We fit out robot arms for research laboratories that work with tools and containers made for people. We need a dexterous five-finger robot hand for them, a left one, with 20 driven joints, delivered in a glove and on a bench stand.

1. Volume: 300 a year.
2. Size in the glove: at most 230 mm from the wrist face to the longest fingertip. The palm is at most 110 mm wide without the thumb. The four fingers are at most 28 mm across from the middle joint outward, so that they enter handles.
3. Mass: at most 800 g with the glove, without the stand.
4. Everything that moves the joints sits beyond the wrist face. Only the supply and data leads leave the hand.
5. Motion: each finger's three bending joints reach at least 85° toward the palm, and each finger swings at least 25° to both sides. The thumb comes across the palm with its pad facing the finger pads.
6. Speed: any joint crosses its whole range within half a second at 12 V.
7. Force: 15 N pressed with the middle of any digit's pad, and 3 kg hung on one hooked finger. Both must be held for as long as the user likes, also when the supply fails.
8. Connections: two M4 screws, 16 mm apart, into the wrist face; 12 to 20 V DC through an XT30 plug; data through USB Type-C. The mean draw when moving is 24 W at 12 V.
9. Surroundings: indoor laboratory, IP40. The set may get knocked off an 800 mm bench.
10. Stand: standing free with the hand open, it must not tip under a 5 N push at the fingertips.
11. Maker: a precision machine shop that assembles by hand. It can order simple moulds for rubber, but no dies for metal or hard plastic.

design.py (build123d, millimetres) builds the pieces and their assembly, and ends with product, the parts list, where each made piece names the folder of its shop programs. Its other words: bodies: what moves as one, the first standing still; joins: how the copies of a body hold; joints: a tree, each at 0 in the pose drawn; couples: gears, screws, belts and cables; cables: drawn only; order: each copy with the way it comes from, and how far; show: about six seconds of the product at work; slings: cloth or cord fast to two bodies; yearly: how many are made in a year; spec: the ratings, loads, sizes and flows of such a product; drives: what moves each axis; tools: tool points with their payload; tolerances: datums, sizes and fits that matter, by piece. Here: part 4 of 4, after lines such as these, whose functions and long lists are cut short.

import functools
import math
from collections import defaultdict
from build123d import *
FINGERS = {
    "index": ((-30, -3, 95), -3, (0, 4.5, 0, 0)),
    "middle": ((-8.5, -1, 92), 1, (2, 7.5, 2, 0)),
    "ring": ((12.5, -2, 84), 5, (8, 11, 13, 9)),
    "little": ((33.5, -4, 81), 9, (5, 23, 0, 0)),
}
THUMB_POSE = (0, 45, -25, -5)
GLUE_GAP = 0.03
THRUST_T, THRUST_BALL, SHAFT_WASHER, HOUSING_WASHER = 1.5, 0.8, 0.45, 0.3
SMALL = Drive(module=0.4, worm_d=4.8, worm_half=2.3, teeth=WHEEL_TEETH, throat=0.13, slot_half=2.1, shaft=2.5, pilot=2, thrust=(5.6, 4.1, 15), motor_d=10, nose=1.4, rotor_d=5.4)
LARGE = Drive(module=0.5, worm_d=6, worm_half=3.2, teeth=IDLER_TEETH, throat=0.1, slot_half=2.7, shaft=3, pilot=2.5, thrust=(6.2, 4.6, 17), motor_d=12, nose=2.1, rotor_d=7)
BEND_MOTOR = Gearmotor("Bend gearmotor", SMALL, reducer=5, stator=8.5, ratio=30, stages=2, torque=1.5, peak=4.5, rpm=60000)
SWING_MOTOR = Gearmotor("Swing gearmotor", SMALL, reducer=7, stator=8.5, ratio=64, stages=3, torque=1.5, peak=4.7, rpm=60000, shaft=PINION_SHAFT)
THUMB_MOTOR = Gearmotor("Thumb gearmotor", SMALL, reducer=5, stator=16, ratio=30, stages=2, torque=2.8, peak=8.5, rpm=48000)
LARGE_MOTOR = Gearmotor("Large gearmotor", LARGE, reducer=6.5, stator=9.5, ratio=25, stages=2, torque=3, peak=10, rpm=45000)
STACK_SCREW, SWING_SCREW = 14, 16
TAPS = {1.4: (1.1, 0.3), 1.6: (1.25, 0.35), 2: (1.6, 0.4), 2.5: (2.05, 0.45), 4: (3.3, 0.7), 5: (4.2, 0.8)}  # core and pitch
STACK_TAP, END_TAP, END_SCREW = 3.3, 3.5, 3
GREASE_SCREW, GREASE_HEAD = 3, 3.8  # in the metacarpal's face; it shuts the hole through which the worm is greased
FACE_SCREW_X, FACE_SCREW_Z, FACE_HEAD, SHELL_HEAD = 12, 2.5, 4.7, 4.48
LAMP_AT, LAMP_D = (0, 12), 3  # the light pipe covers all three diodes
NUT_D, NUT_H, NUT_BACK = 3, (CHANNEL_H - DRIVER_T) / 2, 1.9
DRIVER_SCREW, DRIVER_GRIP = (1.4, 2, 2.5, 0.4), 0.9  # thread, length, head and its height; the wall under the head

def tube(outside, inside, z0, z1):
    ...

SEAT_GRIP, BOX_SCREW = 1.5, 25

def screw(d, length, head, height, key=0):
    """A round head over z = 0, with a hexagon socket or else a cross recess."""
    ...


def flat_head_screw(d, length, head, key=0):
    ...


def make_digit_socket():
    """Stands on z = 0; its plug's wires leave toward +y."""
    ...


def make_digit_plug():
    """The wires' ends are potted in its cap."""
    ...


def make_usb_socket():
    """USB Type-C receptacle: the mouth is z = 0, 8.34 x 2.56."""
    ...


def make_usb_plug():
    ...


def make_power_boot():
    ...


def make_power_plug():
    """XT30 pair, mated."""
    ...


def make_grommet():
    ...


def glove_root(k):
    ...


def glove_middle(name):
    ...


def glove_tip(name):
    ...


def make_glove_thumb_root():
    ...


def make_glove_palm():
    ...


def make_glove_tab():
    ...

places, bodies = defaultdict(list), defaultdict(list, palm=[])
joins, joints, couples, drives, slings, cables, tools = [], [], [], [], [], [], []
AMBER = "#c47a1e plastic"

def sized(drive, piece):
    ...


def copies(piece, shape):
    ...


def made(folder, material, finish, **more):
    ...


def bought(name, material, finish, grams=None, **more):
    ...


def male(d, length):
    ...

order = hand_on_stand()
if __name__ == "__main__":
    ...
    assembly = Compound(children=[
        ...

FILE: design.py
        *copies("Metacarpal screw", screw(2, 4, 4, 1.6)),  # Metacarpal screw
        *copies("Board screw", screw(2, 4, 4, 1.6)),  # Board screw
        *copies("Gearbox screw", screw(2, BOX_SCREW, 3.8, 2, 1.5)),  # Gearbox screw
        *copies("Shell screw", screw(2, 14, 3.8, 2, 1.5)),  # Shell screw
        *copies("Wrist screw", screw(4, 6, 7, 4, 3)),  # Wrist screw
        *copies("Stand screw", screw(4, 12, 7, 4, 3)),  # Stand screw
        *copies("Riser screw", screw(5, 20, 8.5, 5, 4)),  # Riser screw
        *copies("Wrist shell screw", flat_head_screw(2, 8, SHELL_HEAD, 1.3)),  # Wrist shell screw
        *copies("Face screw", flat_head_screw(2.5, 12, FACE_HEAD)),  # Face screw
        *copies("USB socket", make_usb_socket()),  # USB socket
        *copies("USB plug", make_usb_plug()),  # USB plug
        *copies("Digit socket", make_digit_socket()),  # Digit socket
        *copies("Digit plug", make_digit_plug()),  # Digit plug
        *copies("Power boot", make_power_boot()),  # Power boot
        *copies("Power plug", make_power_plug()),  # Power plug
        *copies("Light pipe", tube(LAMP_D, 0, 0, 3.3)),  # Light pipe
        *copies("Grommet", make_grommet()),  # Grommet
        *copies("Glove palm", make_glove_palm()),  # Glove palm
        *copies("Glove tab", make_glove_tab()),  # Glove tab
        *copies("Glove thumb root", make_glove_thumb_root()),  # Glove thumb root
        *copies("Glove thumb middle", glove_middle("thumb")),  # Glove thumb middle
        *copies("Glove thumb tip", glove_tip("thumb")),  # Glove thumb tip
        *copies("Glove index root", glove_root(0)),  # Glove index root
        *copies("Glove index middle", glove_middle("index")),  # Glove index middle
        *copies("Glove index tip", glove_tip("index")),  # Glove index tip
        *copies("Glove middle root", glove_root(1)),  # Glove middle root
        *copies("Glove middle middle", glove_middle("middle")),  # Glove middle middle
        *copies("Glove middle tip", glove_tip("middle")),  # Glove middle tip
        *copies("Glove ring root", glove_root(2)),  # Glove ring root
        *copies("Glove ring middle", glove_middle("ring")),  # Glove ring middle
        *copies("Glove ring tip", glove_tip("ring")),  # Glove ring tip
        *copies("Glove little root", glove_root(3)),  # Glove little root
        *copies("Glove little middle", glove_middle("little")),  # Glove little middle
        *copies("Glove little tip", glove_tip("little")),  # Glove little tip
    ])

ALLOY, SOFT_ALLOY, BRONZE, SHEET, SILICONE = "aluminium 7075-T6", "aluminium 6061-T6", "phosphor bronze", "stainless steel 304", "silicone"
SHAFT_STEEL = "alloy steel 42CrMo4"  # tempered bar of 900 MPa yield
GEAR_STEEL = "case-hardening steel 16MnCr5"  # 60 HRC; the wheels of the strongest drives (the F1 idlers, T1 and T2) are of it too, and phosphated to slide on their worms
# The wheels of the bends and of F2 are of hard-drawn bronze, 450 MPa at yield
BRIGHT, BLACK, DARK_STEEL, KNIT = "aluminium", "black anodised aluminium", "blackened steel", "#101c34 fabric"
GEARMOTOR_GRAMS = {BEND_MOTOR: (4.3, 1.1, 1.1), SWING_MOTOR: (4.7, 1.1, 1.7), THUMB_MOTOR: (7.1, 2.4, 1.1), LARGE_MOTOR: (7.3, 2.2, 1.9)}


def gearmotor_name(m):
    return f"brushless motor {m.drive.motor_d} x {m.length} mm, 12 V, {m.torque} mNm, {m.rpm} rpm, with planetary gears {m.ratio}:1, Hall encoder and thermistor"


def thrust_name(drive):
    return f"miniature thrust ball bearing {drive.shaft} x {drive.thrust_d} x {THRUST_T}, grooved, {drive.balls} balls of {THRUST_BALL}"


def grasp(knuckle, bend, thumb_angles, swing=None):
    pose = {f"thumb T{k + 1}": v - THUMB_POSE[k] for k, v in enumerate(thumb_angles)}
    for k, (name, (_, _, stands)) in enumerate(FINGERS.items()):
        pose.update({f"{name} F{j + 1}": v - stands[j] for j, v in enumerate((knuckle[k], swing[k] if swing else stands[1], bend[k], 0.7 * bend[k]))})
    return pose


def worm_bores(drive, grade):
    """The gearmotor's seat and the worm's chamber are cut in one set-up, and gauged for line."""
    at = lambda z: [0, drive.centres, z]
    return {"general": "ISO 2768-fH", "features": [{"at": at(drive.front - 1), "d": drive.motor_d + GLUE_GAP, "size": "H7", "position": 0.03}, {"at": at(-drive.seat), "d": drive.chamber_d, "size": grade, "position": 0.03}]}


AT_REST = {drive["joint"]: 0 for drive in drives}

# Supply: 12 V (to 20 V), 20 A from the adapter, 35 A for an instant, through the XT30 plug and the braided pair to the main board, its 20 A fuse and its soft-start switch of two transistors.
# A brake chopper there holds the rail under 22.5 V, whatever the software does: from 21.2 V it draws 22 A, enough for all twenty rotors braking at once (2.5 J at most).
# The main board makes 3.3 V for its controller and lamp, and talks to the host over the USB lead.
# Each digit has its own 8 A fuse and socket, and a three-wire lead (supply, return, serial line) from driver to driver; plugs and wires bear 10 A, and 20 A for a second.
# A digit draws 4.5 A with all four axes at rated torque and full speed. Peak torque is met near standstill, where a bridge draws only its motor's copper loss, under 2.5 A.
# Each of the twenty motors (1.4 A rated at most, 4.5 A peak) has its own driver board (three-phase bridge, 5 A peak, 24 V at most, sensing to 5.6 A), which its 8-pole flex is plugged into.
# That flex also brings the motor's built-in rotor encoder and its thermistor, by which the driver limits the time at peak current; the joint's encoder is a three-axis Hall chip on the board.
# There are no holding brakes, since the worms lock and hold a grip without current; the stop is the supply's switch. From 16 V on, the thumb's base and swing reach 100 rpm.
product = {
    "name": "Dexterous five-finger robot hand, 20 axes",
    "yearly": 300,
    "pieces": {
        "Base plate": made("base_plate", SOFT_ALLOY, BRIGHT),
        "Riser plate": made("riser_plate", SOFT_ALLOY, BRIGHT),
        "Upright": made("upright", SOFT_ALLOY, BRIGHT),
        "Wrist block": made("wrist_block", SOFT_ALLOY, "#ece9e8 paint"),
        "Palm frame": made("palm_frame", SOFT_ALLOY, BRIGHT),
        "Palm shell": made("palm_shell", SOFT_ALLOY, BLACK),
        "Back shell": made("back_shell", SOFT_ALLOY, BLACK),
        "Main board": made("main_board", "FR4", "green"),
        "Driver board": made("driver_board", "FR4", "green"),
        "Metacarpal": made("metacarpal", ALLOY, BRIGHT),
        "Knuckle cheek": made("knuckle_cheek", ALLOY, BRIGHT),
        "Knuckle cross": made("knuckle_cross", ALLOY, BLACK),
        "Knuckle sector": made("knuckle_sector", GEAR_STEEL, DARK_STEEL),
        "Knuckle shaft": made("knuckle_shaft", SHAFT_STEEL, DARK_STEEL),
        "Idler wheel": made("idler_wheel", GEAR_STEEL, DARK_STEEL),
        "Idler bush": made("idler_bush", BRONZE, "bronze"),
        "Idler guard": made("idler_guard", SHEET, "stainless steel"),
        "Large worm": made("large_worm", GEAR_STEEL, DARK_STEEL),
        "Large end guide": made("large_end_guide", BRONZE, "bronze"),
        "Swing head": made("swing_head", ALLOY, BRIGHT),
        "Swing ring": made("swing_ring", ALLOY, BRIGHT),
        "Swing shaft": made("swing_shaft", SHAFT_STEEL, DARK_STEEL),
        "Swing gear": made("swing_gear", GEAR_STEEL, DARK_STEEL),
        "Swing bush": made("swing_bush", BRONZE, "bronze"),
        "Swing pinion": made("swing_pinion", GEAR_STEEL, DARK_STEEL),
        "Centre ring": made("centre_ring", ALLOY, BRIGHT),
        "Gear head": made("gear_head", ALLOY, BRIGHT),
        "Motor ring": made("motor_ring", ALLOY, BRIGHT),
        "Finger fork": made("finger_fork", ALLOY, BRIGHT),
        "Finger tip": made("finger_tip", ALLOY, BRIGHT),
        "Worm": made("worm", GEAR_STEEL, DARK_STEEL),
        "Worm wheel": made("worm_wheel", BRONZE, "bronze"),
        "End guide": made("end_guide", BRONZE, "bronze"),
        "Wheel guard": made("wheel_guard", SHEET, "stainless steel"),
        "Hinge shaft": made("hinge_shaft", SHAFT_STEEL, DARK_STEEL),
        "Hinge sleeve": made("hinge_sleeve", SHAFT_STEEL, DARK_STEEL),
        "Hinge bush": made("hinge_bush", BRONZE, "bronze"),
        "Thumb gearbox": made("thumb_gearbox", ALLOY, BRIGHT),
        "Thumb flange": made("thumb_flange", ALLOY, BRIGHT),
        "Thumb wheel": made("thumb_wheel", GEAR_STEEL, DARK_STEEL),
        "Thumb swing wheel": made("thumb_swing_wheel", GEAR_STEEL, DARK_STEEL),
        "Thumb shaft": made("thumb_shaft", SHAFT_STEEL, DARK_STEEL),
        "Thumb yoke": made("thumb_yoke", ALLOY, BRIGHT),
        "Twist ring": made("twist_ring", ALLOY, BRIGHT),
        "Short pad": made("short_pad", SILICONE, "dark grey rubber"),
        "Long pad": made("long_pad", SILICONE, "dark grey rubber"),
        "Fingertip cap": made("fingertip_cap", SILICONE, "dark grey rubber"),
        **{f"{motor.name} {part}": bought(gearmotor_name(motor), "steel", "stainless steel", mass) for motor, grams in GEARMOTOR_GRAMS.items() for part, mass in zip(("case", "rotor", "output"), grams)},
        **{sized(drive, f"Thrust bearing {washer} washer"): bought(thrust_name(drive), "bearing steel", "steel") for drive in (SMALL, LARGE) for washer in ("shaft", "housing")},
        "Worm shim": bought("shim ring DIN 988 3x6x0.2", "steel", "steel"),
        "Joint encoder magnet": bought("ring magnet 8 x 6 x 0.6, diametric, for the encoder", "NdFeB", "black paint", 0.1),
        "Large joint encoder magnet": bought("ring magnet 10.5 x 8 x 0.6, diametric, for the encoder", "NdFeB", "nickel", 0.16),
        "Thumb bearing outer ring": bought("flanged ball bearing MF115ZZ 5x11x4, with shim", "bearing steel", "steel"),
        "Thumb bearing inner ring": bought("flanged ball bearing MF115ZZ 5x11x4, with shim", "bearing steel", "steel"),
        "Thermal pad": bought("insulating thermal gap pad 7 x 10 x 1.5, putty grade, die-cut, 6 W/mK, self-adhesive on one face", "silicone", "grey rubber", 0.25),
        "Brake pad": bought("insulating thermal gap pad 8 x 16 x 0.5, 6 W/mK, self-adhesive on one face", "silicone", "grey rubber", 0.2),
        "Inlet thermal pad": bought("insulating thermal gap pad 10 x 10 x 1.25, 6 W/mK, self-adhesive on one face", "silicone", "grey rubber", 0.4),
        "Lead bond": bought("bead of neutral-curing (alkoxy) silicone adhesive, DOWSIL 3145, as strain relief", "silicone", "clear"),
        "Driver nut": bought("solder nut M1.4, 3 x 1.4, tinned", "brass", "nickel", threads=[{"male": False, "d": DRIVER_SCREW[0], "pitch": TAPS[DRIVER_SCREW[0]][1], "from": [0, 0, NUT_H], "to": [0, 0, 0]}]),
        "Driver screw, thread lock": bought("wafer-head screw M1.4x2, A4, not magnetic", "stainless steel", "stainless steel", threads=male(*DRIVER_SCREW[:2])),
        "Grease screw": bought("countersunk cross-head screw ISO 7046 M2x3", "stainless steel", "stainless steel", threads=male(2, GREASE_SCREW)),
        "Driver flex": bought("polyimide flex, 70 um copper on both sides, with two keyed 4-pole sockets of 10 A and a keyed 8-pole header of 5 A", "polyimide", AMBER, 0.06),
        "Motor flex": bought("polyimide flex lead, 3 phases of 5 A and 5 signals, with its keyed 8-pole plug", "polyimide", AMBER, 0.03),
        "Large motor flex": bought("long polyimide flex lead, 3 phases of 5 A and 5 signals, with its keyed 8-pole plug", "polyimide", AMBER, 0.04),
        "Idler pin": {"bought": "ISO2338 3x16"},
        "Stop pin": {"bought": "ISO2338 2.5x8"},
        "Cheek dowel": {"bought": "ISO2338 2x6"},
        "Stack screw, thread lock": bought("small-head precision screw M1.6x14, 10.9", "steel", DARK_STEEL, threads=male(1.6, STACK_SCREW)),
        "Swing screw, thread lock": bought("small-head precision screw M1.6x16, 10.9", "steel", DARK_STEEL, threads=male(1.6, SWING_SCREW)),

        "Shaft screw, thread lock": bought("wafer-head screw M1.6x3", "steel", DARK_STEEL, threads=male(1.6, END_SCREW)),
        "Bright shaft screw, thread lock": bought("wafer-head screw M1.6x3, nickel-plated", "steel", "nickel", threads=male(1.6, END_SCREW)),
        "Thumb shaft screw, thread lock": bought("wafer-head screw M2.5x5", "steel", DARK_STEEL, threads=male(2.5, 5)),
        "Cheek screw, thread lock": {"bought": "ISO7045 M1.6x5", "finish": DARK_STEEL},
        "Metacarpal screw": {"bought": "ISO7045 M2x4", "finish": DARK_STEEL},
        "Board screw": {"bought": "ISO7045 M2x4", "finish": DARK_STEEL},
        "Gearbox screw": {"bought": "ISO4762 M2x25", "finish": DARK_STEEL},
        "Shell screw": {"bought": "ISO4762 M2x14", "finish": DARK_STEEL},
        "Wrist screw": {"bought": "ISO4762 M4x6", "finish": "stainless steel"},
        "Stand screw": {"bought": "ISO4762 M4x12", "finish": "stainless steel"},
        "Riser screw": {"bought": "ISO4762 M5x20", "finish": "stainless steel"},
        "Wrist shell screw": {"bought": "ISO10642 M2x8", "finish": "stainless steel"},
        "Face screw": bought("countersunk cross-head screw ISO 7046 M2.5x12", "stainless steel", "stainless steel", threads=male(2.5, 12)),
        "USB socket": bought("USB Type-C receptacle, 16 pins", "stainless steel", "stainless steel", 0.5),
        "USB plug": bought("USB Type-C plug of the data lead", "PVC", "black plastic", 2),
        "Digit socket": bought("keyed board-to-flex power socket, 4 poles, 10 A", "PA6", "black plastic"),
        "Digit plug": bought("keyed board-to-flex power plug, 4 poles, 10 A, potted on its lead", "PA6", AMBER),
        "Power boot": bought("strain relief boot", "rubber", "#2c3548 rubber"),
        "Power plug": bought("XT30 plug and socket, 30 A", "PA6", "#d8b84a plastic", 2),
        "Light pipe": bought("light pipe 3 mm", "PC", "clear"),
        "Grommet": bought("cable grommet 4 mm", "rubber", "black rubber"),
        **{piece: bought("stretch-knit glove with grip print, left", "fabric", KNIT) for piece in places if piece.startswith("Glove")},
        "Glove tab": bought("hook-and-loop wrist tab", "fabric", KNIT),
    },
    "bodies": dict(bodies),
    "joins": joins,
    "joints": joints,
    "couples": couples,
    "drives": drives,
    "tools": tools,
    "slings": slings,
    "cables": cables,
    "order": order,
    "tolerances": {"Gear head": worm_bores(SMALL, "H8"), "Metacarpal": worm_bores(LARGE, "H10"), "Thumb gearbox": worm_bores(LARGE, "H10")},
    "show": [
        {"move": grasp((0, 0, 0, 0), (0, 0, 0, 0), (0, 40, -10, -10), (-12, 0, 12, 27)), "seconds": 0.8},
        {"move": grasp((21, 14, 10, 6), (42, 14, 10, 8), (28, 67, 13, 12), (0, 6, 12, 23)), "seconds": 1.2},
        {"move": grasp((4, 4, 6, 5), (4, 4, 4, 4), (85, 70, 0, 0), (8, 13, 18, 29)), "seconds": 1},
        {"move": grasp((38, 38, 40, 40), (72, 72, 72, 72), (70, 75, 30, 40), (1, 4, 8, 19)), "seconds": 1.5},
        {"move": AT_REST, "seconds": 1.5},
    ],
    "spec": {"grams": 2130, "volts": 12, "watts": 24, "ip": 40, "drop_mm": 800},
}
